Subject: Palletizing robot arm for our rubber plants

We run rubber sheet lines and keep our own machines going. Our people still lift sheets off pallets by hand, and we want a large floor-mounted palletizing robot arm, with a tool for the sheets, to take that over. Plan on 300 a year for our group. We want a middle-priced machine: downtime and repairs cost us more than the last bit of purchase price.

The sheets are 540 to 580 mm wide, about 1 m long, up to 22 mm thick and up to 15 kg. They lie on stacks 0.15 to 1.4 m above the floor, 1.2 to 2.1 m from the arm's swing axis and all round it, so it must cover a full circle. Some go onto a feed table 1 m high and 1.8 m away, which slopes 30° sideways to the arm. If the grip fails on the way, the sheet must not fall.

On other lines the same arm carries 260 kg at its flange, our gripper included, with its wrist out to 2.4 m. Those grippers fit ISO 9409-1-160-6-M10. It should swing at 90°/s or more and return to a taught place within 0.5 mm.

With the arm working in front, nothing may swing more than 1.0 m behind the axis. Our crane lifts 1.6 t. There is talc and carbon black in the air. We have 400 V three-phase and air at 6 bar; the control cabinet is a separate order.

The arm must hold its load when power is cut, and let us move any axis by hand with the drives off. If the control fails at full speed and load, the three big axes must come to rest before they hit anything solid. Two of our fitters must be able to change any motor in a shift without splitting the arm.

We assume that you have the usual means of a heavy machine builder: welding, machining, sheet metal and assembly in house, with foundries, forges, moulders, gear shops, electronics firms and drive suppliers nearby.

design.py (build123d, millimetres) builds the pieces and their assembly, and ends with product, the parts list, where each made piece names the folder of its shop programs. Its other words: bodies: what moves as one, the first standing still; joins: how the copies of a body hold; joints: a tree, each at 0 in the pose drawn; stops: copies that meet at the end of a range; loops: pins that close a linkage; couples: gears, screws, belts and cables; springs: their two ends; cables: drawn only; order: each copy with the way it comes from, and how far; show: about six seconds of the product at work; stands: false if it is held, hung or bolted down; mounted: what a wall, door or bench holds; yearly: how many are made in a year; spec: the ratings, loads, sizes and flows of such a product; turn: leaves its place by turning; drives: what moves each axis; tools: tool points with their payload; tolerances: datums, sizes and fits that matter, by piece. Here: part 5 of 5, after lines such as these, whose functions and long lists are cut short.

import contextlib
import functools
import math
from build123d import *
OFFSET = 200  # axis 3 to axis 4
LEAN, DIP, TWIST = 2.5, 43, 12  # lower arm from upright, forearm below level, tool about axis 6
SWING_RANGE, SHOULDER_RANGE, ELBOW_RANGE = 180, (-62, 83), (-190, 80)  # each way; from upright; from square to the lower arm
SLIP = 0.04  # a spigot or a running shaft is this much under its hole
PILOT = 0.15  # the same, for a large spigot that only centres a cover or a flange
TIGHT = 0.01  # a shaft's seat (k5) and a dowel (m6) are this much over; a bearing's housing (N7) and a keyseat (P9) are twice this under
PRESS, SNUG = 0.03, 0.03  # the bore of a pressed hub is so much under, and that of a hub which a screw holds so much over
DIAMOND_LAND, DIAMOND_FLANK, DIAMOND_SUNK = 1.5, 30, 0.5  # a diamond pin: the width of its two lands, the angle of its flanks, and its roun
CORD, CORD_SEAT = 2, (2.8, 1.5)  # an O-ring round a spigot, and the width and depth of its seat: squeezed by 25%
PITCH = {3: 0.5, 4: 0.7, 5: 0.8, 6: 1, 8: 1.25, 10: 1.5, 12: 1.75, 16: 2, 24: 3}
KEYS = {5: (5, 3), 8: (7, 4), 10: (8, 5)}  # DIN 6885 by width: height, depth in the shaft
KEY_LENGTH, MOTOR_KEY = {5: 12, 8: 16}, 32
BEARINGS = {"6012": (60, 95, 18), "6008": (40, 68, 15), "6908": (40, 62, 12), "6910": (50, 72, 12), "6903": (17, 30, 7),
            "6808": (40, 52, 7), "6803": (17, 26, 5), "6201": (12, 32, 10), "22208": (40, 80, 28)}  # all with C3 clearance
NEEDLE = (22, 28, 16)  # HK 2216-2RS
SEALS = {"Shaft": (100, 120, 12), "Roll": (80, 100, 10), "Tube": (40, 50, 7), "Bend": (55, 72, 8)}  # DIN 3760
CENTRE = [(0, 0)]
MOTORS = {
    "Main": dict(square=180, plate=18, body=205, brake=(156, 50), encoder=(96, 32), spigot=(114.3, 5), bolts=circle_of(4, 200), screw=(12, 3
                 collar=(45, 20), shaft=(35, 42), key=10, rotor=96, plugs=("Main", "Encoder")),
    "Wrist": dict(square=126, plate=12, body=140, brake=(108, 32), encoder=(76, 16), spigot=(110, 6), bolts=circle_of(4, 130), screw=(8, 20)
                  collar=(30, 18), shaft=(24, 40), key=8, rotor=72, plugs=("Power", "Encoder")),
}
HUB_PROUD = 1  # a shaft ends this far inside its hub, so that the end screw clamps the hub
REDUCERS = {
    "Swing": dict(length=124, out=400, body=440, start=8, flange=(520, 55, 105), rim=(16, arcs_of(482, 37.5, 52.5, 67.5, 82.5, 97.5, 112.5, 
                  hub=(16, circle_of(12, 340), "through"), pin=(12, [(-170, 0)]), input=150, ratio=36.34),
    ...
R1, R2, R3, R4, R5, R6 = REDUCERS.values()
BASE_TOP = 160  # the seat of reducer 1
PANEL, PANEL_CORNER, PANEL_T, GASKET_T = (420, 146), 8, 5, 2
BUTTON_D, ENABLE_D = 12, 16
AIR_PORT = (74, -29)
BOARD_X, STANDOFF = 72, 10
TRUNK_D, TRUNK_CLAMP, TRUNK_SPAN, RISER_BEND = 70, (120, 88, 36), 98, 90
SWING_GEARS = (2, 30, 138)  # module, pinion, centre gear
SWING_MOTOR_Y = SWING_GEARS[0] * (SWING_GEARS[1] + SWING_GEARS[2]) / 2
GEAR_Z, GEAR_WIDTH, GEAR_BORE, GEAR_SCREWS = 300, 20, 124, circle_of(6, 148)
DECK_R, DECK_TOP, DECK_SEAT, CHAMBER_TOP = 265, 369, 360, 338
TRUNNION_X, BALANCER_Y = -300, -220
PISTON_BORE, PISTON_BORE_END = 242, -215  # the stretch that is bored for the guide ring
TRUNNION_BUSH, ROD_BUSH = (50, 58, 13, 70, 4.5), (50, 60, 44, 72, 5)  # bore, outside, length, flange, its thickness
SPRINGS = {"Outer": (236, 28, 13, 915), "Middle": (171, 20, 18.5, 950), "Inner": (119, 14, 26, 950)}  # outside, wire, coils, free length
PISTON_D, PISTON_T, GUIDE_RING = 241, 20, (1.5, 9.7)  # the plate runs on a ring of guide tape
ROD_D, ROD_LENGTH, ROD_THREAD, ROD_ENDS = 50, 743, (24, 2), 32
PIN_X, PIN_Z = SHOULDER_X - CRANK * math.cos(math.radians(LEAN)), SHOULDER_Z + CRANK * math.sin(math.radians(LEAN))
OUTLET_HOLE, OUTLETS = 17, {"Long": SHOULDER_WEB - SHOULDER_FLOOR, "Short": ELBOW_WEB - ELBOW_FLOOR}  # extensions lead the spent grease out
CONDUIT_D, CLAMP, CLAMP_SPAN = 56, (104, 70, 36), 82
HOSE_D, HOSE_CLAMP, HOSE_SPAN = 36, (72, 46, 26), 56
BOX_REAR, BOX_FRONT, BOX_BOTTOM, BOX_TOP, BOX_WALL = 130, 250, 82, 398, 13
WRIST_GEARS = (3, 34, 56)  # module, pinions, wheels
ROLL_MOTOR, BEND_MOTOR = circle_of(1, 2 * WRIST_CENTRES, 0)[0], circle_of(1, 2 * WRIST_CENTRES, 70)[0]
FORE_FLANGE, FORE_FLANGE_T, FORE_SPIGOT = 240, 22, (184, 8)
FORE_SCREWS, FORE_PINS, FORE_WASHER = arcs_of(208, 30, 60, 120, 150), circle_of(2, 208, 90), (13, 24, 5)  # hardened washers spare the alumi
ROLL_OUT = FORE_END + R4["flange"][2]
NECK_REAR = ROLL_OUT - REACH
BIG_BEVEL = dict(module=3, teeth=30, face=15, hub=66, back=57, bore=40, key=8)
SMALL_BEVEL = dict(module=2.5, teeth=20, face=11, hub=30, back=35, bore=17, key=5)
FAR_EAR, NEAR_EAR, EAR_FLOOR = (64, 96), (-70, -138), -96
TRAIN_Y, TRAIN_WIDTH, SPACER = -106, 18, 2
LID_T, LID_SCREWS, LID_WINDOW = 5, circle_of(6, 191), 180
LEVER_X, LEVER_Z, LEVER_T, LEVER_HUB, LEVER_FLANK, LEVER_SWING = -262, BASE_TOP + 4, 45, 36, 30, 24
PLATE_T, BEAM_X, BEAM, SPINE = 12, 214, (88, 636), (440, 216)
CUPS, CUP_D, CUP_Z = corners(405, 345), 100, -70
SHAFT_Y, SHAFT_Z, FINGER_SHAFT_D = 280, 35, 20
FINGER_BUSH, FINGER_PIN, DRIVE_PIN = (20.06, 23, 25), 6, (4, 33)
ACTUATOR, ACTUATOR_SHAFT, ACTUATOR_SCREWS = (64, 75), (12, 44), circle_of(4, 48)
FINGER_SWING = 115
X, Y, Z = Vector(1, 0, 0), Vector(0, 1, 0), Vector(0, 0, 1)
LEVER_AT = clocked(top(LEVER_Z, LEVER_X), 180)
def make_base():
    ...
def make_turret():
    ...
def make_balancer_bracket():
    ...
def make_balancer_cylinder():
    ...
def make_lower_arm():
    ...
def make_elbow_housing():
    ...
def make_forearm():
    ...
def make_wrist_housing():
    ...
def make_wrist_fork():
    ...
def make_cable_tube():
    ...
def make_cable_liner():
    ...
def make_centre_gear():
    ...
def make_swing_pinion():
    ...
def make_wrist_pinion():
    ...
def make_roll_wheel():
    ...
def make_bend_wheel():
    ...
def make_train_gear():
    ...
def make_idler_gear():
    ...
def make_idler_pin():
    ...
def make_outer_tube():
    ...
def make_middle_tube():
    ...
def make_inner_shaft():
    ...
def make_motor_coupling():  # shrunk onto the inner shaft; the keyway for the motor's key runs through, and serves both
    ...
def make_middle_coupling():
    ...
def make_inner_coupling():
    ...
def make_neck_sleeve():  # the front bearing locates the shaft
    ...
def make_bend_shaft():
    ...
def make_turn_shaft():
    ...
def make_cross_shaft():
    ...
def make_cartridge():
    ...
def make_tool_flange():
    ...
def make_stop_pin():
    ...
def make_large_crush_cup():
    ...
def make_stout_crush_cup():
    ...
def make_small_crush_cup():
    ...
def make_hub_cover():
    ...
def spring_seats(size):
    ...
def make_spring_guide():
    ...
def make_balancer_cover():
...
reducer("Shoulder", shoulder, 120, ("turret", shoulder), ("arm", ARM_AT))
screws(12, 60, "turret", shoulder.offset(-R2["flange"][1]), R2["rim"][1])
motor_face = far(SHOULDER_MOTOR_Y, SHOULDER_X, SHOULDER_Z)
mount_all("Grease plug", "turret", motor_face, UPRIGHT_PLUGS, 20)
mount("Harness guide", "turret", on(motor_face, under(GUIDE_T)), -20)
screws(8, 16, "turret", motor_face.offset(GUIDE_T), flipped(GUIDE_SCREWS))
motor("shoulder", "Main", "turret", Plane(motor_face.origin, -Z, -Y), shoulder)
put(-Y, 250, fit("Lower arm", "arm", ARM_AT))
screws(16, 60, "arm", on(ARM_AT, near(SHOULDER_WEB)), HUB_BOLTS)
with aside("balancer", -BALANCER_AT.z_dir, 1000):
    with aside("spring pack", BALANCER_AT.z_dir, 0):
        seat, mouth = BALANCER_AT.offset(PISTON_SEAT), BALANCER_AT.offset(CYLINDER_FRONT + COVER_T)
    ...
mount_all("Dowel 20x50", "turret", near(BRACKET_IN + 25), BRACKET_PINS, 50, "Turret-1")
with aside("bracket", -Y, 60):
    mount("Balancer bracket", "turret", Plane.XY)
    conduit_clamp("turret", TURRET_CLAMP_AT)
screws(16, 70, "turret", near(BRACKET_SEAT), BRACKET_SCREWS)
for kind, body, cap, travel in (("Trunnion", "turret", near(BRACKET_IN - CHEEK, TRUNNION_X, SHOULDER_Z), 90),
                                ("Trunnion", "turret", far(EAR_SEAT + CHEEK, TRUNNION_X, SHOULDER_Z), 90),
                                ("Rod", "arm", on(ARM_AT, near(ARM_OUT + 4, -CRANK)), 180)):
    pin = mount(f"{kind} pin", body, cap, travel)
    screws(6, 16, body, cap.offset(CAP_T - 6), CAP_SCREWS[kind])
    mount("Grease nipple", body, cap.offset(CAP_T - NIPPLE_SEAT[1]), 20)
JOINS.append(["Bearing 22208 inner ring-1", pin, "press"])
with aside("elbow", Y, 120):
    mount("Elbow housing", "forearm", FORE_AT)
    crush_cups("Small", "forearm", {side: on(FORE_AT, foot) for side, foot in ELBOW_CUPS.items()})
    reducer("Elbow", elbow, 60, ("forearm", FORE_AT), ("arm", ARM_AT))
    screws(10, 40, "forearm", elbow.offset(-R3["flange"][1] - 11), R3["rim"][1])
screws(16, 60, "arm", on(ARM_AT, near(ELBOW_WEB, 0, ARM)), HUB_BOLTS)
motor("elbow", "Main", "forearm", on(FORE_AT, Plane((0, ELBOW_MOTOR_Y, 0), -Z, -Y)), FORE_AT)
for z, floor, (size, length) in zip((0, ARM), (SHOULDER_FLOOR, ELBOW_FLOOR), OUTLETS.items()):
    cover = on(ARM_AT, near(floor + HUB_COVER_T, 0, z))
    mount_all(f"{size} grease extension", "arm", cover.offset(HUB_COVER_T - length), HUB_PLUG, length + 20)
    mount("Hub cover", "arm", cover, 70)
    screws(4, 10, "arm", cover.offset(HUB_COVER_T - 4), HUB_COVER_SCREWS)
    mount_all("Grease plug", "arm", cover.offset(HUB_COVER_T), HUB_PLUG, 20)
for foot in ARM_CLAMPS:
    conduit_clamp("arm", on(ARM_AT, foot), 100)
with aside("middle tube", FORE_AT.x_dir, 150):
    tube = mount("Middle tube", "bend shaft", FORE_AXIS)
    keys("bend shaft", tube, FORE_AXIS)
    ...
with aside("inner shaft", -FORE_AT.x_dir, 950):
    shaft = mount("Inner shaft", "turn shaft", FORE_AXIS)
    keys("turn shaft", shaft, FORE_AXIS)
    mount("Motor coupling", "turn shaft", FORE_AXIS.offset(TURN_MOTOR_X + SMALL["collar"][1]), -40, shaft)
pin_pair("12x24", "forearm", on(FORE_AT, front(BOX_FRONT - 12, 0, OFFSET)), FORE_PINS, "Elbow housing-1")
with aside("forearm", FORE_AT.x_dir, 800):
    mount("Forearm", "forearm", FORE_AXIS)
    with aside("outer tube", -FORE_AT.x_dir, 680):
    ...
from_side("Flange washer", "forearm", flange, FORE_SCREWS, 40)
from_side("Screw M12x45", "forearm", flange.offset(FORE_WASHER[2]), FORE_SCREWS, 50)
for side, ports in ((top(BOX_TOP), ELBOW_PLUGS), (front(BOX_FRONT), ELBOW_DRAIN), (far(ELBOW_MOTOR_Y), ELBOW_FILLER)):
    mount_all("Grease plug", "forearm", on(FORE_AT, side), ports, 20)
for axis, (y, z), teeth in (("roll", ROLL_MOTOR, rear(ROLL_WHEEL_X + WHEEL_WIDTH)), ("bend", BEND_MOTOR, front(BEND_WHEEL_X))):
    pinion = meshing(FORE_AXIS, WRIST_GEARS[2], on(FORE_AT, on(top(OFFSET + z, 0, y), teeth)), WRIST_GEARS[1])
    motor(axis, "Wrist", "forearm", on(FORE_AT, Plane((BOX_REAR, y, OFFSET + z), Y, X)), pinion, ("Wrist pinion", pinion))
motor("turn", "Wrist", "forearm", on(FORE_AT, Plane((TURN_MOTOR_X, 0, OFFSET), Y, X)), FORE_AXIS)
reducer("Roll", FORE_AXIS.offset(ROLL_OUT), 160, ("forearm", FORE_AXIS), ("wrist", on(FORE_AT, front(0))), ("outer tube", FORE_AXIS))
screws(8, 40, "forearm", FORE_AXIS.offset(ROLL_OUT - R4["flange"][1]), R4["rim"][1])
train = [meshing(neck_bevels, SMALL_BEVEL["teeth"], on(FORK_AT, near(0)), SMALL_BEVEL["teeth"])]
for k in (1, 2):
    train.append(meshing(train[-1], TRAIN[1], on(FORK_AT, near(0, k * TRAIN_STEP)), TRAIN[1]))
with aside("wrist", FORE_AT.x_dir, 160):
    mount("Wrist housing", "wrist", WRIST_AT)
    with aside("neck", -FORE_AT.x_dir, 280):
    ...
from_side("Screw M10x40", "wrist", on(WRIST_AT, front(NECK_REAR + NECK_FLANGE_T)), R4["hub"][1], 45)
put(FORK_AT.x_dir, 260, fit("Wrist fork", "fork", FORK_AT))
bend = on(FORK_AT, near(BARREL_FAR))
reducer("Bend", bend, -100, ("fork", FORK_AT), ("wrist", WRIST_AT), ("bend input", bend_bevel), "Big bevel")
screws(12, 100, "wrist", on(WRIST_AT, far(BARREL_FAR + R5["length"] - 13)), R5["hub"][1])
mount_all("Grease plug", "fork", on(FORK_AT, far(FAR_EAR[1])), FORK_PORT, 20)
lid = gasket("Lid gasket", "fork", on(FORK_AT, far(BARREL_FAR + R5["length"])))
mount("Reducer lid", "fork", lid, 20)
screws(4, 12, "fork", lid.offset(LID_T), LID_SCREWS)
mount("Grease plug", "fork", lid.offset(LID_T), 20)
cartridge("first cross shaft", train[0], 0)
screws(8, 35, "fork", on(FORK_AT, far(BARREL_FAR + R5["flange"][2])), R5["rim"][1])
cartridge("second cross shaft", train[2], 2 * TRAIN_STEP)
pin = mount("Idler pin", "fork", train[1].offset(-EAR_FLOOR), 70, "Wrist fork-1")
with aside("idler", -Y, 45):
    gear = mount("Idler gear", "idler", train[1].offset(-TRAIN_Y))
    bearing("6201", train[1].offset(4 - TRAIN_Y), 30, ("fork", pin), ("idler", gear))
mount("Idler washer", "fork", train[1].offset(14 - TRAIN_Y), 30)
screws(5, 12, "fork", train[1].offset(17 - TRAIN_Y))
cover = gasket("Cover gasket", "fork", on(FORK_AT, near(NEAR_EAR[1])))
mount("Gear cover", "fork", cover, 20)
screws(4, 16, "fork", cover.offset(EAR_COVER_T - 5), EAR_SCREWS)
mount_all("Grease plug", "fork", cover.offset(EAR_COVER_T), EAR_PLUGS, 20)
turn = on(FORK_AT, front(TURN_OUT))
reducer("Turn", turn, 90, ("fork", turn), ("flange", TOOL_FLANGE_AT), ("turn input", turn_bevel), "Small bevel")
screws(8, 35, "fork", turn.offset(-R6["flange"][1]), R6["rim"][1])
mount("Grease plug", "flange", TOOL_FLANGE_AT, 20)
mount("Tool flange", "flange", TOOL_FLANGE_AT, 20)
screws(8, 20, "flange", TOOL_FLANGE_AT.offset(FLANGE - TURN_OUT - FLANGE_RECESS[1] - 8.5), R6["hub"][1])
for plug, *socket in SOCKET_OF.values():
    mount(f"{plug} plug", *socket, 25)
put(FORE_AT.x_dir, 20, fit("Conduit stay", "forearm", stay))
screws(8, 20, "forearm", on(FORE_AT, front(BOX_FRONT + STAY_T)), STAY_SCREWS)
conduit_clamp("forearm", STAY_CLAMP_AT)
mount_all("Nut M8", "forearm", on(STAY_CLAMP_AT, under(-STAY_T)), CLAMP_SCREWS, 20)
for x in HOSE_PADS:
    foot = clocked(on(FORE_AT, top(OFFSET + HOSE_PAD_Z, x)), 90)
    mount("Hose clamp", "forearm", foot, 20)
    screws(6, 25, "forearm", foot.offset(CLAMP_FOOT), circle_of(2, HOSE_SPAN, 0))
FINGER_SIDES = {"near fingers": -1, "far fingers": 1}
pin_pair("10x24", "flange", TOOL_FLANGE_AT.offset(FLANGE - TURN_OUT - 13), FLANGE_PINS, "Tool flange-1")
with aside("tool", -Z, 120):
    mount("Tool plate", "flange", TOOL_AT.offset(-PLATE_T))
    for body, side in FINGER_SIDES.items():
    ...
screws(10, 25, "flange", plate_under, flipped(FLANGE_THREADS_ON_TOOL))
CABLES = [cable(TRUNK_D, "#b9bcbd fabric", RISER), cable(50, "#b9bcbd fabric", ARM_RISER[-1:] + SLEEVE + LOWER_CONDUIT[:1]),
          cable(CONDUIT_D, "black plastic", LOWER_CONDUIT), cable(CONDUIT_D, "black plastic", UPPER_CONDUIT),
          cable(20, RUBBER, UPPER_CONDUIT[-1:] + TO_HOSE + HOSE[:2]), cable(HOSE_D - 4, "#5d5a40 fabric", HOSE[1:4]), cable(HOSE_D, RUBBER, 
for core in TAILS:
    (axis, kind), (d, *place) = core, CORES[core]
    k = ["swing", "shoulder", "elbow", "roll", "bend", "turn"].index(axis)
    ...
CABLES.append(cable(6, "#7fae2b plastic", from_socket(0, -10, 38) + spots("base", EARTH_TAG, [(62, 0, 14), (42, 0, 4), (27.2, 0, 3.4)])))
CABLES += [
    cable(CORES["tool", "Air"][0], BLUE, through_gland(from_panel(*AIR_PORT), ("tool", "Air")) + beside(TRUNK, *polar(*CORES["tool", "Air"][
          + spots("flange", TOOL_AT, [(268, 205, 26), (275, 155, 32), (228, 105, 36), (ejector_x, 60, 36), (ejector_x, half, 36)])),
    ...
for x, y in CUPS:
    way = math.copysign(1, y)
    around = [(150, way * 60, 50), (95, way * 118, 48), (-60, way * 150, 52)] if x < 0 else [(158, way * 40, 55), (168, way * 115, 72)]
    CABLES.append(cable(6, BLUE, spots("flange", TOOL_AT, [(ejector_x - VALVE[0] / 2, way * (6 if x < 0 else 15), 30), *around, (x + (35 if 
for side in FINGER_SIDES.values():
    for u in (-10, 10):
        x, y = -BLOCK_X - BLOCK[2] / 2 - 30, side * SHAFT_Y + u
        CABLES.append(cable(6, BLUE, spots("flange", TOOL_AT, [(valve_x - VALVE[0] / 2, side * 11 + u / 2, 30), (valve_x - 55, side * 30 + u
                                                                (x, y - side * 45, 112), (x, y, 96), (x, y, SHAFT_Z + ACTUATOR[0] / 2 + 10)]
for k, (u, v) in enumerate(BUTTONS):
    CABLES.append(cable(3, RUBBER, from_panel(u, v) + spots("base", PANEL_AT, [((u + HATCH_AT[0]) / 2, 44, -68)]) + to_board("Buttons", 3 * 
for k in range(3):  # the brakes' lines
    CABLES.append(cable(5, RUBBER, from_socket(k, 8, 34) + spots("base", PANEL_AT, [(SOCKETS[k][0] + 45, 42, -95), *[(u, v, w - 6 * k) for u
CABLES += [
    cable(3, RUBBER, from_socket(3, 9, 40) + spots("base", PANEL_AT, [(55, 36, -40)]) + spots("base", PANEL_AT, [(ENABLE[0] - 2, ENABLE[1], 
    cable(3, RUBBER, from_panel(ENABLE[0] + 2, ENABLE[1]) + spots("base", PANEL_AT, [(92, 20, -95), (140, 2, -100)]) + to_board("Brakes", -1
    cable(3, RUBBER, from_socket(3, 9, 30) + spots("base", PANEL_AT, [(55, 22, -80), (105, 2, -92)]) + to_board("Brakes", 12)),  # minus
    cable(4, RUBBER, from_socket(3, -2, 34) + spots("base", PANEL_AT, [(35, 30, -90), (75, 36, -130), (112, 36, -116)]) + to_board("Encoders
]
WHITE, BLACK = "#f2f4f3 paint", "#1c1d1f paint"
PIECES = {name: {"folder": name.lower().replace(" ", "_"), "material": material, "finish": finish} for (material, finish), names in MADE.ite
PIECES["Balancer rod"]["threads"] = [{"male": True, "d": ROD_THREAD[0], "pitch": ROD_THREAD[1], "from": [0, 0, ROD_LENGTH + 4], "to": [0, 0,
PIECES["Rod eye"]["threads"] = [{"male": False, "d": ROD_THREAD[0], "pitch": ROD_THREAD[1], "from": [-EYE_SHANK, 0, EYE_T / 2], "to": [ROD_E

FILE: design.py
def threads(m, start, end, points=CENTRE, pitch=None, male=False):
    return [{"male": male, "d": m, "pitch": pitch or PITCH[m], "from": xyz((*p, start)), "to": xyz((*p, end))} for p in points]


def bought(piece, name, grams, material="steel", finish="steel", tapped=()):
    PIECES[piece] = {"bought": name, "grams": grams, "material": material, "finish": finish} | ({"threads": tapped} if tapped else {})


STANDARDS = {"Screw": "ISO4762", "Set screw": "ISO4026", "Nut": "ISO4032", "Washer": "ISO7089", "Dowel": "ISO2338"}
for piece in PLACES:
    kind, _, size = piece.rpartition(" ")
    if kind in STANDARDS:
        PIECES[piece] = {"bought": f"{STANDARDS[kind]} {size}"} | ({"finish": "zinc steel"} if kind != "Dowel" else {})
O_RINGS = {"Forearm": (FORE_SPIGOT[0], CORD)} | {size: (r["body"] - 5, 3) for size, r in REDUCERS.items()}  # bore and cord
for size, rating, grams in (("Main", "7 kW, 33 Nm at 2000 rpm, 100 Nm peak, 4500 rpm at most, 45 Nm brake, flange 180", (16000, 6500, 4500, 600)),
                            ("Wrist", "3.4 kW, 16 Nm at 2000 rpm, 45 Nm peak, 4500 rpm at most, 20 Nm brake, flange 126", (6500, 2600, 1600, 300))):
    m = MOTORS[size]
    end = m["collar"][1] + m["shaft"][1]
    sockets = [{"male": True, "d": PLUGS[kind][0], "pitch": PLUGS[kind][1], "from": xyz(motor_socket(size, kind).origin), "to": xyz(motor_socket(size, kind).offset(12).origin)} for kind in m["plugs"]]
    for part, mass in zip(("stator", "rotor", "brake", "encoder"), grams):
        bought(f"{size} {part}", f"AC servo motor 400 V {rating}, with shaft seal, thermal protector, 24 V holding brake and multi-turn absolute encoder (back-up 3.6 V, warning at 3.1 V)", mass, "steel",
               "steel" if part == "rotor" else BLACK, {"rotor": threads(8, end - HUB_PROUD, end - 20), "brake": sockets}.get(part, ()))
    O_RINGS[f"{size} motor"] = math.floor(m["spigot"][0]), CORD
# Rated N m, and the mean output speed in rpm for which that holds; peak N m; kg of case, carrier and input
REDUCER_DATA = {"Swing": (4900, 15, 12250, 47, 92, 10), "Shoulder": (7000, 15, 17500, 33, 66, 3), "Elbow": (6000, 7.5, 12250, 21, 34, 2.5),
                "Roll": (1960, 7.5, 4000, 6, 13, 2.8), "Bend": (1960, 7.5, 4000, 7.5, 13, 1.5), "Turn": (800, 5, 1600, 3, 4, 0.4)}
for size, (rated, mean, peak, *kilograms) in REDUCER_DATA.items():
    r = REDUCERS[size]
    tapped = {"case": threads(16, -r["flange"][2], -r["flange"][1], r["rim"][1]) if size == "Swing" else threads(4, -r["length"], 10 - r["length"], LID_SCREWS) if size == "Bend" else (),
              "carrier": threads(r["hub"][0], 0, -2 * r["hub"][0] - 3, r["hub"][1]) if r["hub"][2] == "tapped" else (),
              "input": threads(8, BASE_TOP - GEAR_Z, BASE_TOP - GEAR_Z + 14, GEAR_SCREWS) if size == "Swing" else ()}
    if size == "Turn":
        tapped["carrier"] += threads(10, 0, -6, pitch=1)
    for part, kg in zip(tapped, kilograms):
        bought(f"{size} reducer {part}", f"two-stage cycloidal reducer {rated} Nm at {mean} rpm, {peak} Nm peak, ratio {r['ratio']}, with main bearings and output seal", round(1000 * kg), "steel",
               "steel" if part == "input" else WHITE, tapped[part])
for size, (inside, cord) in O_RINGS.items():
    PIECES[f"{size} O-ring"] = {"bought": f"ORING {inside}x{cord}"}
for size, grams in {"6012": 420, "6008": 190, "6908": 120, "6910": 130, "6808": 33, "6903": 18, "6803": 8, "6201": 37, "22208": 570}.items():
    for part, share in (("inner", 0.4), ("outer", 0.6)):
        if size in ("6903", "6803", "6201"):
            PIECES[f"Bearing {size} {part} ring"] = {"bought": f"BEARING {size}"}
        else:
            kind = "sealed spherical roller bearing BS2-2208-2RS, greased through its inner ring" if size == "22208" else f"deep-groove ball bearing {size}-2RS C3"
            bought(f"Bearing {size} {part} ring", "{}, {} x {} x {}".format(kind, *BEARINGS[size]), round(grams * share), "bearing steel 100Cr6")
for width, grams in ((5, 2), (8, 6)):
    bought(f"Key {width}", f"round-ended parallel key {width} x {KEYS[width][0]} x {KEY_LENGTH[width]} to DIN 6885", grams)
for piece, b, grams in (("Big bevel", BIG_BEVEL, 520), ("Small bevel", SMALL_BEVEL, 120)):
    bought(piece, "straight mitre gear, module {module}, {teeth} teeth, hardened and lapped, bore {bore} S7 with keyway".format(**b), grams)
for d, length, grams in ((8, 16, 5), (10, 24, 11), (12, 24, 16)):
    bought(f"Diamond pin {d}x{length}", f"diamond locating pin, hardened and ground, shank {d} p6, head {d - SLIP:g} over lands of {DIAMOND_LAND}, {length} long", grams)
bought("Needle bearing", "sealed drawn-cup needle bearing HK2216-2RS, {} x {} x {}".format(*NEEDLE), 18, "bearing steel 100Cr6")
bought("Flange washer", "hardened washer {} x {} x {}".format(*FORE_WASHER), 12, finish="blackened steel")
bought("Pinion washer", "shaft end washer 9 x 44 x 4", 45)
bought("Shaft washer", "shaft end washer 5.5 x 22 x 2.5", 7)
bought("Idler washer", "shaft end washer 5.5 x 17 x 3", 5)
bought("Gear spacer", "ground spacer ring 17 x 19.8 x 2", 1.2)
bought("Bevel spacer", "ground spacer ring 40 x 48 x 3", 13)
bought("Wheel spacer", "ground spacer sleeve 60 x 70 x 42", 330)
bought("Eye ring", "ground spacer ring 72 x 80 x 14", 105)
bought("Guide ring", "bronze-filled PTFE guide tape 9.7 x 1.5, cut to 750", 33, "PTFE", "#6b4e33 plastic")
PIECES["Guide ring"]["flexible"] = True
bought("Board spacer", "spacer sleeve 3.2 x 6 x 10", 1, "PA6", "white plastic")
bought("Rod nut", "prevailing-torque hexagon nut ISO10513 M24x2, class 10", 115, tapped=threads(ROD_THREAD[0], 0, 24, pitch=ROD_THREAD[1]))
bought("Rod bush", "flanged bronze bush with graphite plugs, 50 x 60 x 49", 440, "phosphor bronze", "bronze")
bought("Trunnion bush", "flanged bronze bush with graphite plugs, 50 x 58 x 17.5", 150, "phosphor bronze", "bronze")
bought("Finger bush", "wrapped PTFE-lined bush 20 x 23 x 25", 18)
for size, grams in {"Shaft": 70, "Roll": 50, "Tube": 9, "Bend": 25}.items():
    bought(f"{size} seal", "radial shaft seal DIN3760 A {} x {} x {}, FKM".format(*SEALS[size]), grams, "rubber FKM", "black rubber")
bought("Grease plug", "screw plug M10x1 with a captive seal under its collar, hexagon socket 5", 7, finish="zinc steel", tapped=threads(10, 0, -8, pitch=1, male=True))
for size, length in OUTLETS.items():
    bought(f"{size} grease extension", f"hexagon extension M10x1 x {length}, male to female, with a captive seal", round(1.1 * length), finish="zinc steel",
           tapped=threads(10, 0, -8, pitch=1, male=True) + threads(10, length, length - 11, pitch=1))
bought("Drain plug", "taper screw plug M14x1.5, DIN 906", 9, finish="zinc steel", tapped=threads(14, 0, -10, pitch=1.5, male=True))
bought("Lock washer", "serrated lock washer 8.4 x 15, its teeth pressed flat", 0.8, finish="zinc steel")
bought("Ring terminal", "crimp ring terminal M8, 10 mm2", 2.4, "copper", "tin")
bought("Grease nipple", "flush grease nipple M8x1, DIN 3405 A", 3, finish="zinc steel", tapped=threads(8, -NIPPLE_THREAD, 0, pitch=1, male=True))
bought("Main plug", "M40 servo power plug, 8 poles, keyed, 630 V 75 A continuous", 330, "zinc", "#2a2b2d paint", threads(40, 0, 13, pitch=1.5))
bought("Power plug", "M23 servo power plug, 8 poles, keyed, 630 V 30 A continuous", 130, "zinc", "#2a2b2d paint", threads(23, 0, 13, pitch=1))
bought("Encoder plug", "M17 encoder plug, 12 poles, keyed", 60, "zinc", "nickel", threads(17, 0, 13, pitch=1))
bought("Conduit clamp", "conduit holder NW 48 with cap", 140, "PA6", "black plastic")
bought("Trunk clamp", "conduit holder NW 70 with cap and strain-relief insert", 170, "PA6", "black plastic")
bought("Harness gland", "split cable entry frame 186 x 78 with foam gasket and strain-relief grommets for 14 cables, IP65", 280, "PA6", "black plastic")
bought("Hose clamp", "conduit holder NW 29 with cap", 50, "PA6", "black plastic")
bought("Socket", "heavy-duty connector, size 16 B bulkhead housing with keyed modular insert, 690 V, contacts of 100 A, 40 A and 10 A", 260, "aluminium A380", "grey paint")
bought("Release button", "momentary push button 12 mm, 24 V 2 A, IP67", 8, "PA6", "black plastic", threads(BUTTON_D, 0, -14, pitch=0.75, male=True))
bought("Button nut", "panel nut M12 x 0.75", 2, "brass", "nickel", threads(BUTTON_D, 0, 3, pitch=0.75))
bought("Enabling button", "momentary push button 16 mm, 24 V 10 A, IP67", 14, "PA6", "black plastic", threads(ENABLE_D, 0, -14, pitch=1, male=True))
bought("Enabling button nut", "panel nut M16 x 1", 3, "brass", "nickel", threads(ENABLE_D, 0, 3, pitch=1))
bought("Air port", "bulkhead air fitting M20 x 1.5, Rc 3/8 to 10 mm tube, 10 bar", 70, "brass", "nickel", threads(20, 0, -22, pitch=1.5, male=True))
bought("Air port nut", "bulkhead nut M20 x 1.5", 9, "brass", "nickel", threads(20, 0, 5, pitch=1.5))
for part, grams in (("case", 560), ("shaft", 190)):
    bought(f"Actuator {part}", "pneumatic vane rotary actuator, size 40, 180 degrees with adjustable stops and cross-drilled shaft, 3.7 Nm at 6 bar", grams, "aluminium", "aluminium",
           threads(5, 0, -12, ACTUATOR_SCREWS) if part == "case" else ())
bought("Finger valve", "pneumatic solenoid valve 5/2 on a sub-base with four throttled outlets, 24 V DC 2 W", 280, "aluminium", "#1d2f66 paint")
bought("Vacuum ejector", "compact vacuum ejector with solenoid valve 24 V DC 2 W, non-return valve, blow-off, vacuum switch, four vacuum ports with a renewable dust filter behind them, and a through port for air", 280, "aluminium", "#1d2f66 paint")
bought("Spring plunger", "spring plunger for suction cups, M16, G1/4, 10 mm stroke", 95, "brass", "nickel",
       threads(16, 0, PLATE_T, male=True) + threads(CUP_THREAD[0], -PLUNGER, 11 - PLUNGER, pitch=CUP_THREAD[1]))
bought("Suction cup", "vacuum suction cup 100 mm, flat, polyurethane, G1/4 male, 260 N", 85, "TPU", "#c8582a rubber", threads(CUP_THREAD[0], 0, CUP_THREAD[2], pitch=CUP_THREAD[1], male=True))


def hinge(name, fixed, moves, at, axis, limits=None, **more):
    return {"name": name, "type": "hinge", "on": fixed, "moves": moves, "at": xyz(at), "axis": xyz(axis)} | ({"range": limits} if limits else {}) | more


def couple(follows, drive, ratio, follower, driver, **more):
    return {"follows": follows, "drive": drive, "ratio": ratio, "between": [follower, driver]} | more


def reduced(follows, joint, size, sign=-1):
    return couple(follows, joint, sign * REDUCERS[size]["ratio"], f"{size} reducer input-1", f"{size} reducer carrier-1", unit=True)


def drive(joint, size, k, rated, peak, speed, **more):
    return {"joint": joint, "by": [f"{size} stator-{k}", f"{size} rotor-{k}"], "rated": rated, "peak": peak, "speed": speed, "brake": True} | more


ALONG, BEND = FORE_AT.x_dir, 90 - DIP
WRIST_RATIO = WRIST_GEARS[2] / WRIST_GEARS[1]
JOINTS = [
    # The six ranges are the controller's; where tool, hose or floor are in the way, the program narrows them.
    hinge("swing", "base", "turret", (0, 0, BASE_TOP), Z, [-SWING_RANGE, SWING_RANGE]),
    hinge("shoulder", "turret", "arm", ARM_AT.origin, Y, [end - LEAN for end in SHOULDER_RANGE]),
    hinge("elbow", "arm", "forearm", FORE_AT.origin, Y, [end - DIP + LEAN for end in ELBOW_RANGE]),
    hinge("roll", "forearm", "wrist", FORE_AXIS.offset(ROLL_OUT).origin, ALONG, [-360, 360]),
    hinge("bend", "wrist", "fork", WRIST_AT.origin, Y, [-120 - BEND, 120 - BEND]),
    hinge("turn", "fork", "flange", TOOL_AT.origin, -Z, [-360, 360]),
    # The actuators' own stops are set to this range.
    *[hinge(body, "flange", body, TOOL_AT.from_local_coords((0, side * SHAFT_Y, SHAFT_Z)), TOOL_AT.x_dir * -side, [0, FINGER_SWING]) for body, side in FINGER_SIDES.items()],
    hinge("trunnion", "turret", "balancer", BALANCER_AT.origin, Y, [-21, 21]),
    hinge("stop lever", "base", "stop lever", LEVER_AT.origin, Z, [-LEVER_SWING, LEVER_SWING]),  # the dog pushes it over in the last twenty degrees of axis 1
    {"name": "balancer rod", "type": "slide", "on": "balancer", "moves": "balancer rod", "at": xyz(mouth.origin), "axis": xyz(BALANCER_AT.z_dir), "range": [-0.5, 212]},
    hinge("swing input", "turret", "swing input", (0, 0, GEAR_Z), Z),
    hinge("swing rotor", "turret", "swing rotor", (0, SWING_MOTOR_Y, DECK_SEAT), Z),
    hinge("shoulder rotor", "turret", "shoulder rotor", motor_face.origin, Y),
    hinge("elbow rotor", "forearm", "elbow rotor", FORE_AT.origin, Y),
    hinge("outer tube", "forearm", "outer tube", FORE_AXIS.offset(BOX_FRONT).origin, ALONG),
    *[hinge(f"{axis} rotor", "forearm", f"{axis} rotor", FORE_AT.from_local_coords((BOX_REAR, y, OFFSET + z)), ALONG)
      for axis, (y, z) in (("roll", ROLL_MOTOR), ("bend", BEND_MOTOR))],
    # The bend and turn shafts run in bearings of the elbow housing and of motor 6 as well as in the wrist
    hinge("bend shaft", "wrist", "bend shaft", NECK_AXIS.offset(NECK_REAR).origin, ALONG),
    hinge("bend input", "fork", "bend input", bend.origin, Y),
    hinge("turn shaft", "wrist", "turn shaft", NECK_AXIS.offset(NECK_REAR).origin, ALONG),
    *[hinge(body, "fork", body, axis.offset(-EAR_FLOOR).origin, Y) for body, axis in zip(("first cross shaft", "idler", "second cross shaft"), train)],
    hinge("turn input", "fork", "turn input", turn.origin, -Z),
]
COUPLES = [
    reduced("swing input", "swing", "Swing", 1),
    couple("swing rotor", "swing input", -SWING_GEARS[2] / SWING_GEARS[1], "Swing pinion-1", "Centre gear-1"),
    reduced("shoulder rotor", "shoulder", "Shoulder", 1),
    reduced("elbow rotor", "elbow", "Elbow"),
    reduced("outer tube", "roll", "Roll", 1),
    couple("roll rotor", "outer tube", -WRIST_RATIO, "Wrist pinion-1", "Roll wheel-1"),
    reduced("bend input", "bend", "Bend"),
    couple("bend shaft", "bend input", 1 - 1 / R5["ratio"], "Big bevel-1", "Big bevel-2"),
    couple("bend rotor", "bend shaft", -WRIST_RATIO, "Wrist pinion-2", "Bend wheel-1"),
    reduced("turn input", "turn", "Turn", 1),
    couple("second cross shaft", "turn input", 1, "Small bevel-3", "Small bevel-4"),
    couple("idler", "second cross shaft", -1, "Idler gear-1", "Train gear-2"),
    couple("first cross shaft", "idler", -1, "Train gear-1", "Idler gear-1"),
    couple("turn shaft", "first cross shaft", -1, "Small bevel-1", "Small bevel-2"),
]

if __name__ == "__main__":
    assembly = Compound(children=[
        *[at * make_base() for at in PLACES["Base"]],  # Base
        *[at * make_connector_gasket() for at in PLACES["Connector gasket"]],  # Connector gasket
        *[at * make_connector_plate() for at in PLACES["Connector plate"]],  # Connector plate
        *[at * make_button_guard() for at in PLACES["Button guard"]],  # Button guard
        *[at * make_hatch_gasket() for at in PLACES["Hatch gasket"]],  # Hatch gasket
        *[at * make_battery_hatch() for at in PLACES["Battery hatch"]],  # Battery hatch
        *[at * make_battery_tray() for at in PLACES["Battery tray"]],  # Battery tray
        *[at * make_brake_board() for at in PLACES["Brake board"]],  # Brake board
        *[at * make_tube_gasket() for at in PLACES["Tube gasket"]],  # Tube gasket
        *[at * make_cable_tube() for at in PLACES["Cable tube"]],  # Cable tube
        *[at * make_cable_liner() for at in PLACES["Cable liner"]],  # Cable liner
        *[at * make_centre_gear() for at in PLACES["Centre gear"]],  # Centre gear
        *[at * make_turret() for at in PLACES["Turret"]],  # Turret
        *[at * make_stop_pin() for at in PLACES["Stop pin"]],  # Stop pin
        *[at * make_stop_lever() for at in PLACES["Stop lever"]],  # Stop lever
        *[at * make_stop_dog() for at in PLACES["Stop dog"]],  # Stop dog
        *[at * make_large_crush_cup() for at in PLACES["Large crush cup"]],  # Large crush cup
        *[at * make_stout_crush_cup() for at in PLACES["Stout crush cup"]],  # Stout crush cup
        *[at * make_small_crush_cup() for at in PLACES["Small crush cup"]],  # Small crush cup
        *[at * make_swing_pinion() for at in PLACES["Swing pinion"]],  # Swing pinion
        *[at * make_harness_guide() for at in PLACES["Harness guide"]],  # Harness guide
        *[at * make_harness_bracket() for at in PLACES["Harness bracket"]],  # Harness bracket
        *[at * make_lower_arm() for at in PLACES["Lower arm"]],  # Lower arm
        *[at * make_balancer_rod() for at in PLACES["Balancer rod"]],  # Balancer rod
        *[at * make_spring_plate() for at in PLACES["Spring plate"]],  # Spring plate
        *[at * make_inner_spring() for at in PLACES["Inner spring"]],  # Inner spring
        *[at * make_middle_spring() for at in PLACES["Middle spring"]],  # Middle spring
        *[at * make_outer_spring() for at in PLACES["Outer spring"]],  # Outer spring
        *[at * make_balancer_cover() for at in PLACES["Balancer cover"]],  # Balancer cover
        *[at * make_spring_guide() for at in PLACES["Spring guide"]],  # Spring guide
        *[at * make_rod_eye() for at in PLACES["Rod eye"]],  # Rod eye
        *[at * make_eye_spacer() for at in PLACES["Eye spacer"]],  # Eye spacer
        *[at * make_balancer_cylinder() for at in PLACES["Balancer cylinder"]],  # Balancer cylinder
        *[at * make_balancer_lid() for at in PLACES["Balancer lid"]],  # Balancer lid
        *[at * make_balancer_bracket() for at in PLACES["Balancer bracket"]],  # Balancer bracket
        *[at * make_trunnion_pin() for at in PLACES["Trunnion pin"]],  # Trunnion pin
        *[at * make_rod_pin() for at in PLACES["Rod pin"]],  # Rod pin
        *[at * make_elbow_housing() for at in PLACES["Elbow housing"]],  # Elbow housing
        *[at * make_hub_cover() for at in PLACES["Hub cover"]],  # Hub cover
        *[at * make_middle_tube() for at in PLACES["Middle tube"]],  # Middle tube
        *[at * make_bend_wheel() for at in PLACES["Bend wheel"]],  # Bend wheel
        *[at * make_inner_shaft() for at in PLACES["Inner shaft"]],  # Inner shaft
        *[at * make_motor_coupling() for at in PLACES["Motor coupling"]],  # Motor coupling
        *[at * make_forearm() for at in PLACES["Forearm"]],  # Forearm
        *[at * make_outer_tube() for at in PLACES["Outer tube"]],  # Outer tube
        *[at * make_bearing_retainer() for at in PLACES["Bearing retainer"]],  # Bearing retainer
        *[at * make_roll_wheel() for at in PLACES["Roll wheel"]],  # Roll wheel
        *[at * make_wrist_pinion() for at in PLACES["Wrist pinion"]],  # Wrist pinion
        *[at * make_wrist_housing() for at in PLACES["Wrist housing"]],  # Wrist housing
        *[at * make_neck_sleeve() for at in PLACES["Neck sleeve"]],  # Neck sleeve
        *[at * make_bend_shaft() for at in PLACES["Bend shaft"]],  # Bend shaft
        *[at * make_turn_shaft() for at in PLACES["Turn shaft"]],  # Turn shaft
        *[at * make_inner_coupling() for at in PLACES["Inner coupling"]],  # Inner coupling
        *[at * make_middle_coupling() for at in PLACES["Middle coupling"]],  # Middle coupling
        *[at * make_wrist_fork() for at in PLACES["Wrist fork"]],  # Wrist fork
        *[at * make_lid_gasket() for at in PLACES["Lid gasket"]],  # Lid gasket
        *[at * make_reducer_lid() for at in PLACES["Reducer lid"]],  # Reducer lid
        *[at * make_cartridge() for at in PLACES["Cartridge"]],  # Cartridge
        *[at * make_cross_shaft() for at in PLACES["Cross shaft"]],  # Cross shaft
        *[at * make_train_gear() for at in PLACES["Train gear"]],  # Train gear
        *[at * make_idler_pin() for at in PLACES["Idler pin"]],  # Idler pin
        *[at * make_idler_gear() for at in PLACES["Idler gear"]],  # Idler gear
        *[at * make_cover_gasket() for at in PLACES["Cover gasket"]],  # Cover gasket
        *[at * make_gear_cover() for at in PLACES["Gear cover"]],  # Gear cover
        *[at * make_tool_flange() for at in PLACES["Tool flange"]],  # Tool flange
        *[at * make_conduit_stay() for at in PLACES["Conduit stay"]],  # Conduit stay

        *[at * make_tool_plate() for at in PLACES["Tool plate"]],  # Tool plate
        *[at * make_finger_shaft() for at in PLACES["Finger shaft"]],  # Finger shaft
        *[at * make_finger() for at in PLACES["Finger"]],  # Finger
        *[at * make_bearing_block() for at in PLACES["Bearing block"]],  # Bearing block
        *[at * make_ring(8.4, 16, 1.6) for at in PLACES["Washer M8"]],  # Washer M8
        *[at * make_ring(8.4, 15, 0.8) for at in PLACES["Lock washer"]],  # Lock washer
        *[at * make_ring_terminal() for at in PLACES["Ring terminal"]],  # Ring terminal
        *[at * make_nut(8, 13, 6.8) for at in PLACES["Nut M8"]],  # Nut M8
        *[at * make_socket() for at in PLACES["Socket"]],  # Socket
        *[at * make_button(BUTTON_D) for at in PLACES["Release button"]],  # Release button
        *[at * make_nut(BUTTON_D, 15, 3) for at in PLACES["Button nut"]],  # Button nut
        *[at * make_button(ENABLE_D) for at in PLACES["Enabling button"]],  # Enabling button
        *[at * make_nut(ENABLE_D, 19, 3) for at in PLACES["Enabling button nut"]],  # Enabling button nut
        *[at * make_air_port() for at in PLACES["Air port"]],  # Air port
        *[at * make_nut(20, 24, 5) for at in PLACES["Air port nut"]],  # Air port nut
        *[at * make_ring(3.2, 6, STANDOFF) for at in PLACES["Board spacer"]],  # Board spacer
        *[at * make_nut(3, 5.5, 2.4) for at in PLACES["Nut M3"]],  # Nut M3
        *[at * make_reducer_case("Swing") for at in PLACES["Swing reducer case"]],  # Swing reducer case
        *[at * make_reducer_carrier("Swing") for at in PLACES["Swing reducer carrier"]],  # Swing reducer carrier
        *[at * make_reducer_input("Swing") for at in PLACES["Swing reducer input"]],  # Swing reducer input
        *[at * make_o_ring(*O_RINGS["Swing"]) for at in PLACES["Swing O-ring"]],  # Swing O-ring
        *[at * make_shaft_seal(*SEALS["Shaft"]) for at in PLACES["Shaft seal"]],  # Shaft seal
        *[at * make_shaft_seal(*SEALS["Roll"]) for at in PLACES["Roll seal"]],  # Roll seal
        *[at * make_shaft_seal(*SEALS["Tube"]) for at in PLACES["Tube seal"]],  # Tube seal
        *[at * make_shaft_seal(*SEALS["Bend"]) for at in PLACES["Bend seal"]],  # Bend seal
        *[at * make_plug() for at in PLACES["Grease plug"]],  # Grease plug
        *[at * make_set_screw(14, 10) for at in PLACES["Drain plug"]],  # Drain plug
        *[at * make_extension(OUTLETS["Long"]) for at in PLACES["Long grease extension"]],  # Long grease extension
        *[at * make_extension(OUTLETS["Short"]) for at in PLACES["Short grease extension"]],  # Short grease extension
        *[at * make_gland() for at in PLACES["Harness gland"]],  # Harness gland
        *[at * make_rotor("Main") for at in PLACES["Main rotor"]],  # Main rotor
        *[at * make_stator("Main") for at in PLACES["Main stator"]],  # Main stator
        *[at * make_brake("Main") for at in PLACES["Main brake"]],  # Main brake
        *[at * make_encoder("Main") for at in PLACES["Main encoder"]],  # Main encoder
        *[at * make_o_ring(*O_RINGS["Main motor"]) for at in PLACES["Main motor O-ring"]],  # Main motor O-ring
        *[at * make_ring(9, 44, 4) for at in PLACES["Pinion washer"]],  # Pinion washer
        *[at * make_reducer_case("Shoulder") for at in PLACES["Shoulder reducer case"]],  # Shoulder reducer case
        *[at * make_reducer_carrier("Shoulder") for at in PLACES["Shoulder reducer carrier"]],  # Shoulder reducer carrier
        *[at * make_reducer_input("Shoulder") for at in PLACES["Shoulder reducer input"]],  # Shoulder reducer input
        *[at * make_o_ring(*O_RINGS["Shoulder"]) for at in PLACES["Shoulder O-ring"]],  # Shoulder O-ring
        *[at * make_nut(24, 36, 24) for at in PLACES["Rod nut"]],  # Rod nut
        *[at * make_ring(PISTON_BORE - 2 * GUIDE_RING[0], PISTON_BORE - PILOT, GUIDE_RING[1]) for at in PLACES["Guide ring"]],  # Guide ring
        *[at * make_flanged_bush(*ROD_BUSH) for at in PLACES["Rod bush"]],  # Rod bush
        *[at * make_bearing_ring("22208", outer=False) for at in PLACES["Bearing 22208 inner ring"]],  # Bearing 22208 inner ring
        *[at * make_bearing_ring("22208", outer=True) for at in PLACES["Bearing 22208 outer ring"]],  # Bearing 22208 outer ring
        *[at * make_ring(72, 80 + PRESS, 14) for at in PLACES["Eye ring"]],  # Eye ring
        *[at * make_flanged_bush(*TRUNNION_BUSH) for at in PLACES["Trunnion bush"]],  # Trunnion bush
        *[at * make_dowel(20, 50) for at in PLACES["Dowel 20x50"]],  # Dowel 20x50
        *[at * make_dowel(12, 24) for at in PLACES["Dowel 12x24"]],  # Dowel 12x24
        *[at * make_diamond_pin(12, 24) for at in PLACES["Diamond pin 12x24"]],  # Diamond pin 12x24
        *[at * make_dowel(8, 16) for at in PLACES["Dowel 8x16"]],  # Dowel 8x16
        *[at * make_diamond_pin(8, 16) for at in PLACES["Diamond pin 8x16"]],  # Diamond pin 8x16
        *[at * make_grease_nipple() for at in PLACES["Grease nipple"]],  # Grease nipple
        *[at * make_reducer_case("Elbow") for at in PLACES["Elbow reducer case"]],  # Elbow reducer case
        *[at * make_reducer_carrier("Elbow") for at in PLACES["Elbow reducer carrier"]],  # Elbow reducer carrier
        *[at * make_reducer_input("Elbow") for at in PLACES["Elbow reducer input"]],  # Elbow reducer input
        *[at * make_o_ring(*O_RINGS["Elbow"]) for at in PLACES["Elbow O-ring"]],  # Elbow O-ring
        *[at * make_clamp(*CLAMP, CLAMP_SPAN, CONDUIT_D, 8) for at in PLACES["Conduit clamp"]],  # Conduit clamp
        *[at * make_clamp(*TRUNK_CLAMP, TRUNK_SPAN, TRUNK_D, 8) for at in PLACES["Trunk clamp"]],  # Trunk clamp
        *[at * make_key(8) for at in PLACES["Key 8"]],  # Key 8
        *[at * make_bearing_ring("6008", outer=False) for at in PLACES["Bearing 6008 inner ring"]],  # Bearing 6008 inner ring
        *[at * make_bearing_ring("6008", outer=True) for at in PLACES["Bearing 6008 outer ring"]],  # Bearing 6008 outer ring
        *[at * make_key(5) for at in PLACES["Key 5"]],  # Key 5
        *[at * make_ring(NEEDLE[0] + SLIP, *NEEDLE[1:]) for at in PLACES["Needle bearing"]],  # Needle bearing
        *[at * make_set_screw(6, 6) for at in PLACES["Set screw M6x6"]],  # Set screw M6x6
        *[at * make_bearing_ring("6012", outer=False) for at in PLACES["Bearing 6012 inner ring"]],  # Bearing 6012 inner ring
        *[at * make_bearing_ring("6012", outer=True) for at in PLACES["Bearing 6012 outer ring"]],  # Bearing 6012 outer ring
        *[at * make_ring(60.1, 70, 42) for at in PLACES["Wheel spacer"]],  # Wheel spacer
        *[at * make_o_ring(*O_RINGS["Forearm"]) for at in PLACES["Forearm O-ring"]],  # Forearm O-ring
        *[at * make_ring(*FORE_WASHER) for at in PLACES["Flange washer"]],  # Flange washer
        *[at * make_rotor("Wrist") for at in PLACES["Wrist rotor"]],  # Wrist rotor
        *[at * make_stator("Wrist") for at in PLACES["Wrist stator"]],  # Wrist stator
        *[at * make_brake("Wrist") for at in PLACES["Wrist brake"]],  # Wrist brake
        *[at * make_encoder("Wrist") for at in PLACES["Wrist encoder"]],  # Wrist encoder
        *[at * make_o_ring(*O_RINGS["Wrist motor"]) for at in PLACES["Wrist motor O-ring"]],  # Wrist motor O-ring
        *[at * make_reducer_case("Roll") for at in PLACES["Roll reducer case"]],  # Roll reducer case
        *[at * make_reducer_carrier("Roll") for at in PLACES["Roll reducer carrier"]],  # Roll reducer carrier
        *[at * make_reducer_input("Roll") for at in PLACES["Roll reducer input"]],  # Roll reducer input
        *[at * make_o_ring(*O_RINGS["Roll"]) for at in PLACES["Roll O-ring"]],  # Roll O-ring
        *[at * make_bearing_ring("6808", outer=False) for at in PLACES["Bearing 6808 inner ring"]],  # Bearing 6808 inner ring
        *[at * make_bearing_ring("6808", outer=True) for at in PLACES["Bearing 6808 outer ring"]],  # Bearing 6808 outer ring
        *[at * make_bearing_ring("6908", outer=False) for at in PLACES["Bearing 6908 inner ring"]],  # Bearing 6908 inner ring
        *[at * make_bearing_ring("6908", outer=True) for at in PLACES["Bearing 6908 outer ring"]],  # Bearing 6908 outer ring
        *[at * make_bearing_ring("6803", outer=False) for at in PLACES["Bearing 6803 inner ring"]],  # Bearing 6803 inner ring
        *[at * make_bearing_ring("6803", outer=True) for at in PLACES["Bearing 6803 outer ring"]],  # Bearing 6803 outer ring
        *[at * make_ring(40.1, 48, 3) for at in PLACES["Bevel spacer"]],  # Bevel spacer
        *[at * make_ring(17.1, 19.8, SPACER) for at in PLACES["Gear spacer"]],  # Gear spacer
        *[at * make_bevel(**BIG_BEVEL) for at in PLACES["Big bevel"]],  # Big bevel
        *[at * make_bevel(**SMALL_BEVEL) for at in PLACES["Small bevel"]],  # Small bevel
        *[at * make_reducer_case("Bend") for at in PLACES["Bend reducer case"]],  # Bend reducer case
        *[at * make_reducer_carrier("Bend") for at in PLACES["Bend reducer carrier"]],  # Bend reducer carrier
        *[at * make_reducer_input("Bend") for at in PLACES["Bend reducer input"]],  # Bend reducer input
        *[at * make_o_ring(*O_RINGS["Bend"]) for at in PLACES["Bend O-ring"]],  # Bend O-ring
        *[at * make_bearing_ring("6910", outer=False) for at in PLACES["Bearing 6910 inner ring"]],  # Bearing 6910 inner ring
        *[at * make_bearing_ring("6910", outer=True) for at in PLACES["Bearing 6910 outer ring"]],  # Bearing 6910 outer ring
        *[at * make_bearing_ring("6903", outer=False) for at in PLACES["Bearing 6903 inner ring"]],  # Bearing 6903 inner ring
        *[at * make_bearing_ring("6903", outer=True) for at in PLACES["Bearing 6903 outer ring"]],  # Bearing 6903 outer ring
        *[at * make_ring(5.5, 22, 2.5) for at in PLACES["Shaft washer"]],  # Shaft washer
        *[at * make_bearing_ring("6201", outer=False) for at in PLACES["Bearing 6201 inner ring"]],  # Bearing 6201 inner ring
        *[at * make_bearing_ring("6201", outer=True) for at in PLACES["Bearing 6201 outer ring"]],  # Bearing 6201 outer ring
        *[at * make_ring(5.5, 17, 3) for at in PLACES["Idler washer"]],  # Idler washer
        *[at * make_reducer_case("Turn") for at in PLACES["Turn reducer case"]],  # Turn reducer case
        *[at * make_reducer_carrier("Turn") for at in PLACES["Turn reducer carrier"]],  # Turn reducer carrier
        *[at * make_reducer_input("Turn") for at in PLACES["Turn reducer input"]],  # Turn reducer input
        *[at * make_o_ring(*O_RINGS["Turn"]) for at in PLACES["Turn O-ring"]],  # Turn O-ring
        *[at * make_cable_plug("Power") for at in PLACES["Power plug"]],  # Power plug
        *[at * make_cable_plug("Main") for at in PLACES["Main plug"]],  # Main plug
        *[at * make_cable_plug("Encoder") for at in PLACES["Encoder plug"]],  # Encoder plug
        *[at * make_clamp(*HOSE_CLAMP, HOSE_SPAN, HOSE_D, 6) for at in PLACES["Hose clamp"]],  # Hose clamp
        *[at * make_dowel(10, 24) for at in PLACES["Dowel 10x24"]],  # Dowel 10x24
        *[at * make_diamond_pin(10, 24) for at in PLACES["Diamond pin 10x24"]],  # Diamond pin 10x24
        *[at * make_dowel(6, 40) for at in PLACES["Dowel 6x40"]],  # Dowel 6x40
        *[at * make_ring(FINGER_BUSH[0], FINGER_BUSH[1] + 4 * TIGHT, FINGER_BUSH[2]) for at in PLACES["Finger bush"]],  # Finger bush
        *[at * make_actuator_case() for at in PLACES["Actuator case"]],  # Actuator case
        *[at * make_actuator_shaft() for at in PLACES["Actuator shaft"]],  # Actuator shaft
        *[at * make_dowel(4, 20) for at in PLACES["Dowel 4x20"]],  # Dowel 4x20
        *[at * make_plunger() for at in PLACES["Spring plunger"]],  # Spring plunger
        *[at * make_cup() for at in PLACES["Suction cup"]],  # Suction cup
        *[at * make_valve() for at in PLACES["Finger valve"]],  # Finger valve
        *[at * make_valve() for at in PLACES["Vacuum ejector"]],  # Vacuum ejector
        *[at * make_screw(3, 16) for at in PLACES["Screw M3x16"]],  # Screw M3x16
        *[at * make_screw(4, 6) for at in PLACES["Screw M4x6"]],  # Screw M4x6
        *[at * make_screw(4, 10) for at in PLACES["Screw M4x10"]],  # Screw M4x10
        *[at * make_screw(4, 12) for at in PLACES["Screw M4x12"]],  # Screw M4x12
        *[at * make_screw(4, 16) for at in PLACES["Screw M4x16"]],  # Screw M4x16
        *[at * make_screw(5, 10) for at in PLACES["Screw M5x10"]],  # Screw M5x10
        *[at * make_screw(5, 12) for at in PLACES["Screw M5x12"]],  # Screw M5x12
        *[at * make_screw(5, 25) for at in PLACES["Screw M5x25"]],  # Screw M5x25

        *[at * make_screw(5, 30) for at in PLACES["Screw M5x30"]],  # Screw M5x30
        *[at * make_screw(6, 16) for at in PLACES["Screw M6x16"]],  # Screw M6x16
        *[at * make_screw(6, 20) for at in PLACES["Screw M6x20"]],  # Screw M6x20
        *[at * make_screw(6, 25) for at in PLACES["Screw M6x25"]],  # Screw M6x25
        *[at * make_screw(8, 16) for at in PLACES["Screw M8x16"]],  # Screw M8x16
        *[at * make_screw(8, 20) for at in PLACES["Screw M8x20"]],  # Screw M8x20
        *[at * make_screw(8, 25) for at in PLACES["Screw M8x25"]],  # Screw M8x25
        *[at * make_screw(8, 30) for at in PLACES["Screw M8x30"]],  # Screw M8x30
        *[at * make_screw(8, 35) for at in PLACES["Screw M8x35"]],  # Screw M8x35
        *[at * make_screw(8, 40) for at in PLACES["Screw M8x40"]],  # Screw M8x40
        *[at * make_screw(10, 20) for at in PLACES["Screw M10x20"]],  # Screw M10x20
        *[at * make_screw(10, 25) for at in PLACES["Screw M10x25"]],  # Screw M10x25
        *[at * make_screw(10, 35) for at in PLACES["Screw M10x35"]],  # Screw M10x35
        *[at * make_screw(10, 40) for at in PLACES["Screw M10x40"]],  # Screw M10x40
        *[at * make_screw(12, 35) for at in PLACES["Screw M12x35"]],  # Screw M12x35
        *[at * make_screw(12, 45) for at in PLACES["Screw M12x45"]],  # Screw M12x45
        *[at * make_screw(12, 60) for at in PLACES["Screw M12x60"]],  # Screw M12x60
        *[at * make_screw(12, 100) for at in PLACES["Screw M12x100"]],  # Screw M12x100
        *[at * make_screw(16, 60) for at in PLACES["Screw M16x60"]],  # Screw M16x60
        *[at * make_screw(16, 70) for at in PLACES["Screw M16x70"]],  # Screw M16x70
        *[at * make_screw(16, 100) for at in PLACES["Screw M16x100"]],  # Screw M16x100
        *[at * make_screw(16, 130) for at in PLACES["Screw M16x130"]],  # Screw M16x130
    ])

product = {
    "name": "Six-axis heavy-payload robot with suction tool",
    "yearly": 300,
    "pieces": PIECES,
    "bodies": BODIES,
    "joins": JOINS,  # bearing rings, keys and dowels are light presses, to the standard fits
    "tolerances": {"together": [["Turret", "Balancer bracket"]]},
    "joints": JOINTS,
    "stops": [{"joint": "stop lever", "at": side * LEVER_SWING, "between": ["Stop lever-1", f"Large crush cup-{k}"]} for k, side in ((1, 1), (2, -1))],
    "loops": [{"between": ["balancer rod", "arm"], "at": xyz((PIN_X, BALANCER_Y, PIN_Z)), "axis": [0, 1, 0]}],
    "couples": COUPLES,
    "springs": [{"copy": f"{size} spring-1", "from": ["balancer rod", xyz(BALANCER_AT.offset(spring_seats(size)[0]).origin)],
                 "to": ["balancer", xyz(BALANCER_AT.offset(spring_seats(size)[1]).origin)]} for size in SPRINGS],
    # Each rating is the lesser of the reducer's and of motor torque x ratio x 0.85 (0.78 to 0.8 with gears in between).
    # With 260 kg the elbow holds 5,600 N m at most, and the shoulder 12,500 less the balancer's share, which leaves 6,100 in the worst pose.
    "drives": [drive("swing", "Main", 1, 4400, 12250, 110), drive("shoulder", "Main", 2, 6600, 17500, 106), drive("elbow", "Main", 3, 6000, 12250, 110),
               drive("roll", "Wrist", 1, 1620, 4000, 140), drive("bend", "Wrist", 2, 1620, 4000, 140, **{"with": "roll"}),
               drive("turn", "Wrist", 3, 800, 1600, 210, **{"with": "roll"}),
               *[{"joint": body, "by": [f"Actuator case-{k}", f"Actuator shaft-{k}"], "rated": 3.7, "peak": 3.7, "speed": 270} for k, body in enumerate(FINGER_SIDES, 1)]],
    "tools": [{"on": "Tool flange-1", "at": xyz(TOOL_AT.origin), "payload_kg": 260}],  # the arm's rating; this tool lifts sheets of up to 15 kg, a seventh of what its cups hold
    "cables": CABLES,
    "order": STEPS[0],
    "show": [{"move": {"shoulder": -12, "elbow": -8, "bend": 20}, "seconds": 1},
             {"move": {"near fingers": FINGER_SWING, "far fingers": FINGER_SWING}, "seconds": 0.5},
             {"move": {"swing": -95, "turn": 95, "roll": 35, "shoulder": -15, "elbow": -33, "bend": 48}, "seconds": 1.3},
             {"move": {"roll": 0, "shoulder": 10, "elbow": -14, "bend": 4}, "seconds": 1.1},
             {"move": {"near fingers": 0, "far fingers": 0}, "seconds": 0.5},
             {"move": {"swing": 0, "turn": 0, "shoulder": 0, "elbow": 0, "bend": 0}, "seconds": 1.6}],
    "stands": False,
    "mounted": ["Base-1"],
    "spec": {"grams": 1400000,
             "volts": 400,
             "mates": [["Tool flange-1", "PCD 160"]],
             "flows": [{"of": "air", "bar": 6, "in": xyz(PANEL_AT.from_local_coords((*AIR_PORT, PANEL_T + 10))), "out": xyz(PANEL_AT.from_local_coords((*AIR_PORT, PANEL_T - 20))), "bore": 7},
                       # A cup's passage: 0.8 bar of vacuum, not of pressure
                       {"of": "air", "bar": 0.8, "in": xyz(TOOL_AT.from_local_coords((*CUPS[0], CUP_Z + 12))), "out": xyz(TOOL_AT.from_local_coords((*CUPS[0], 12))), "bore": 5}]},
}
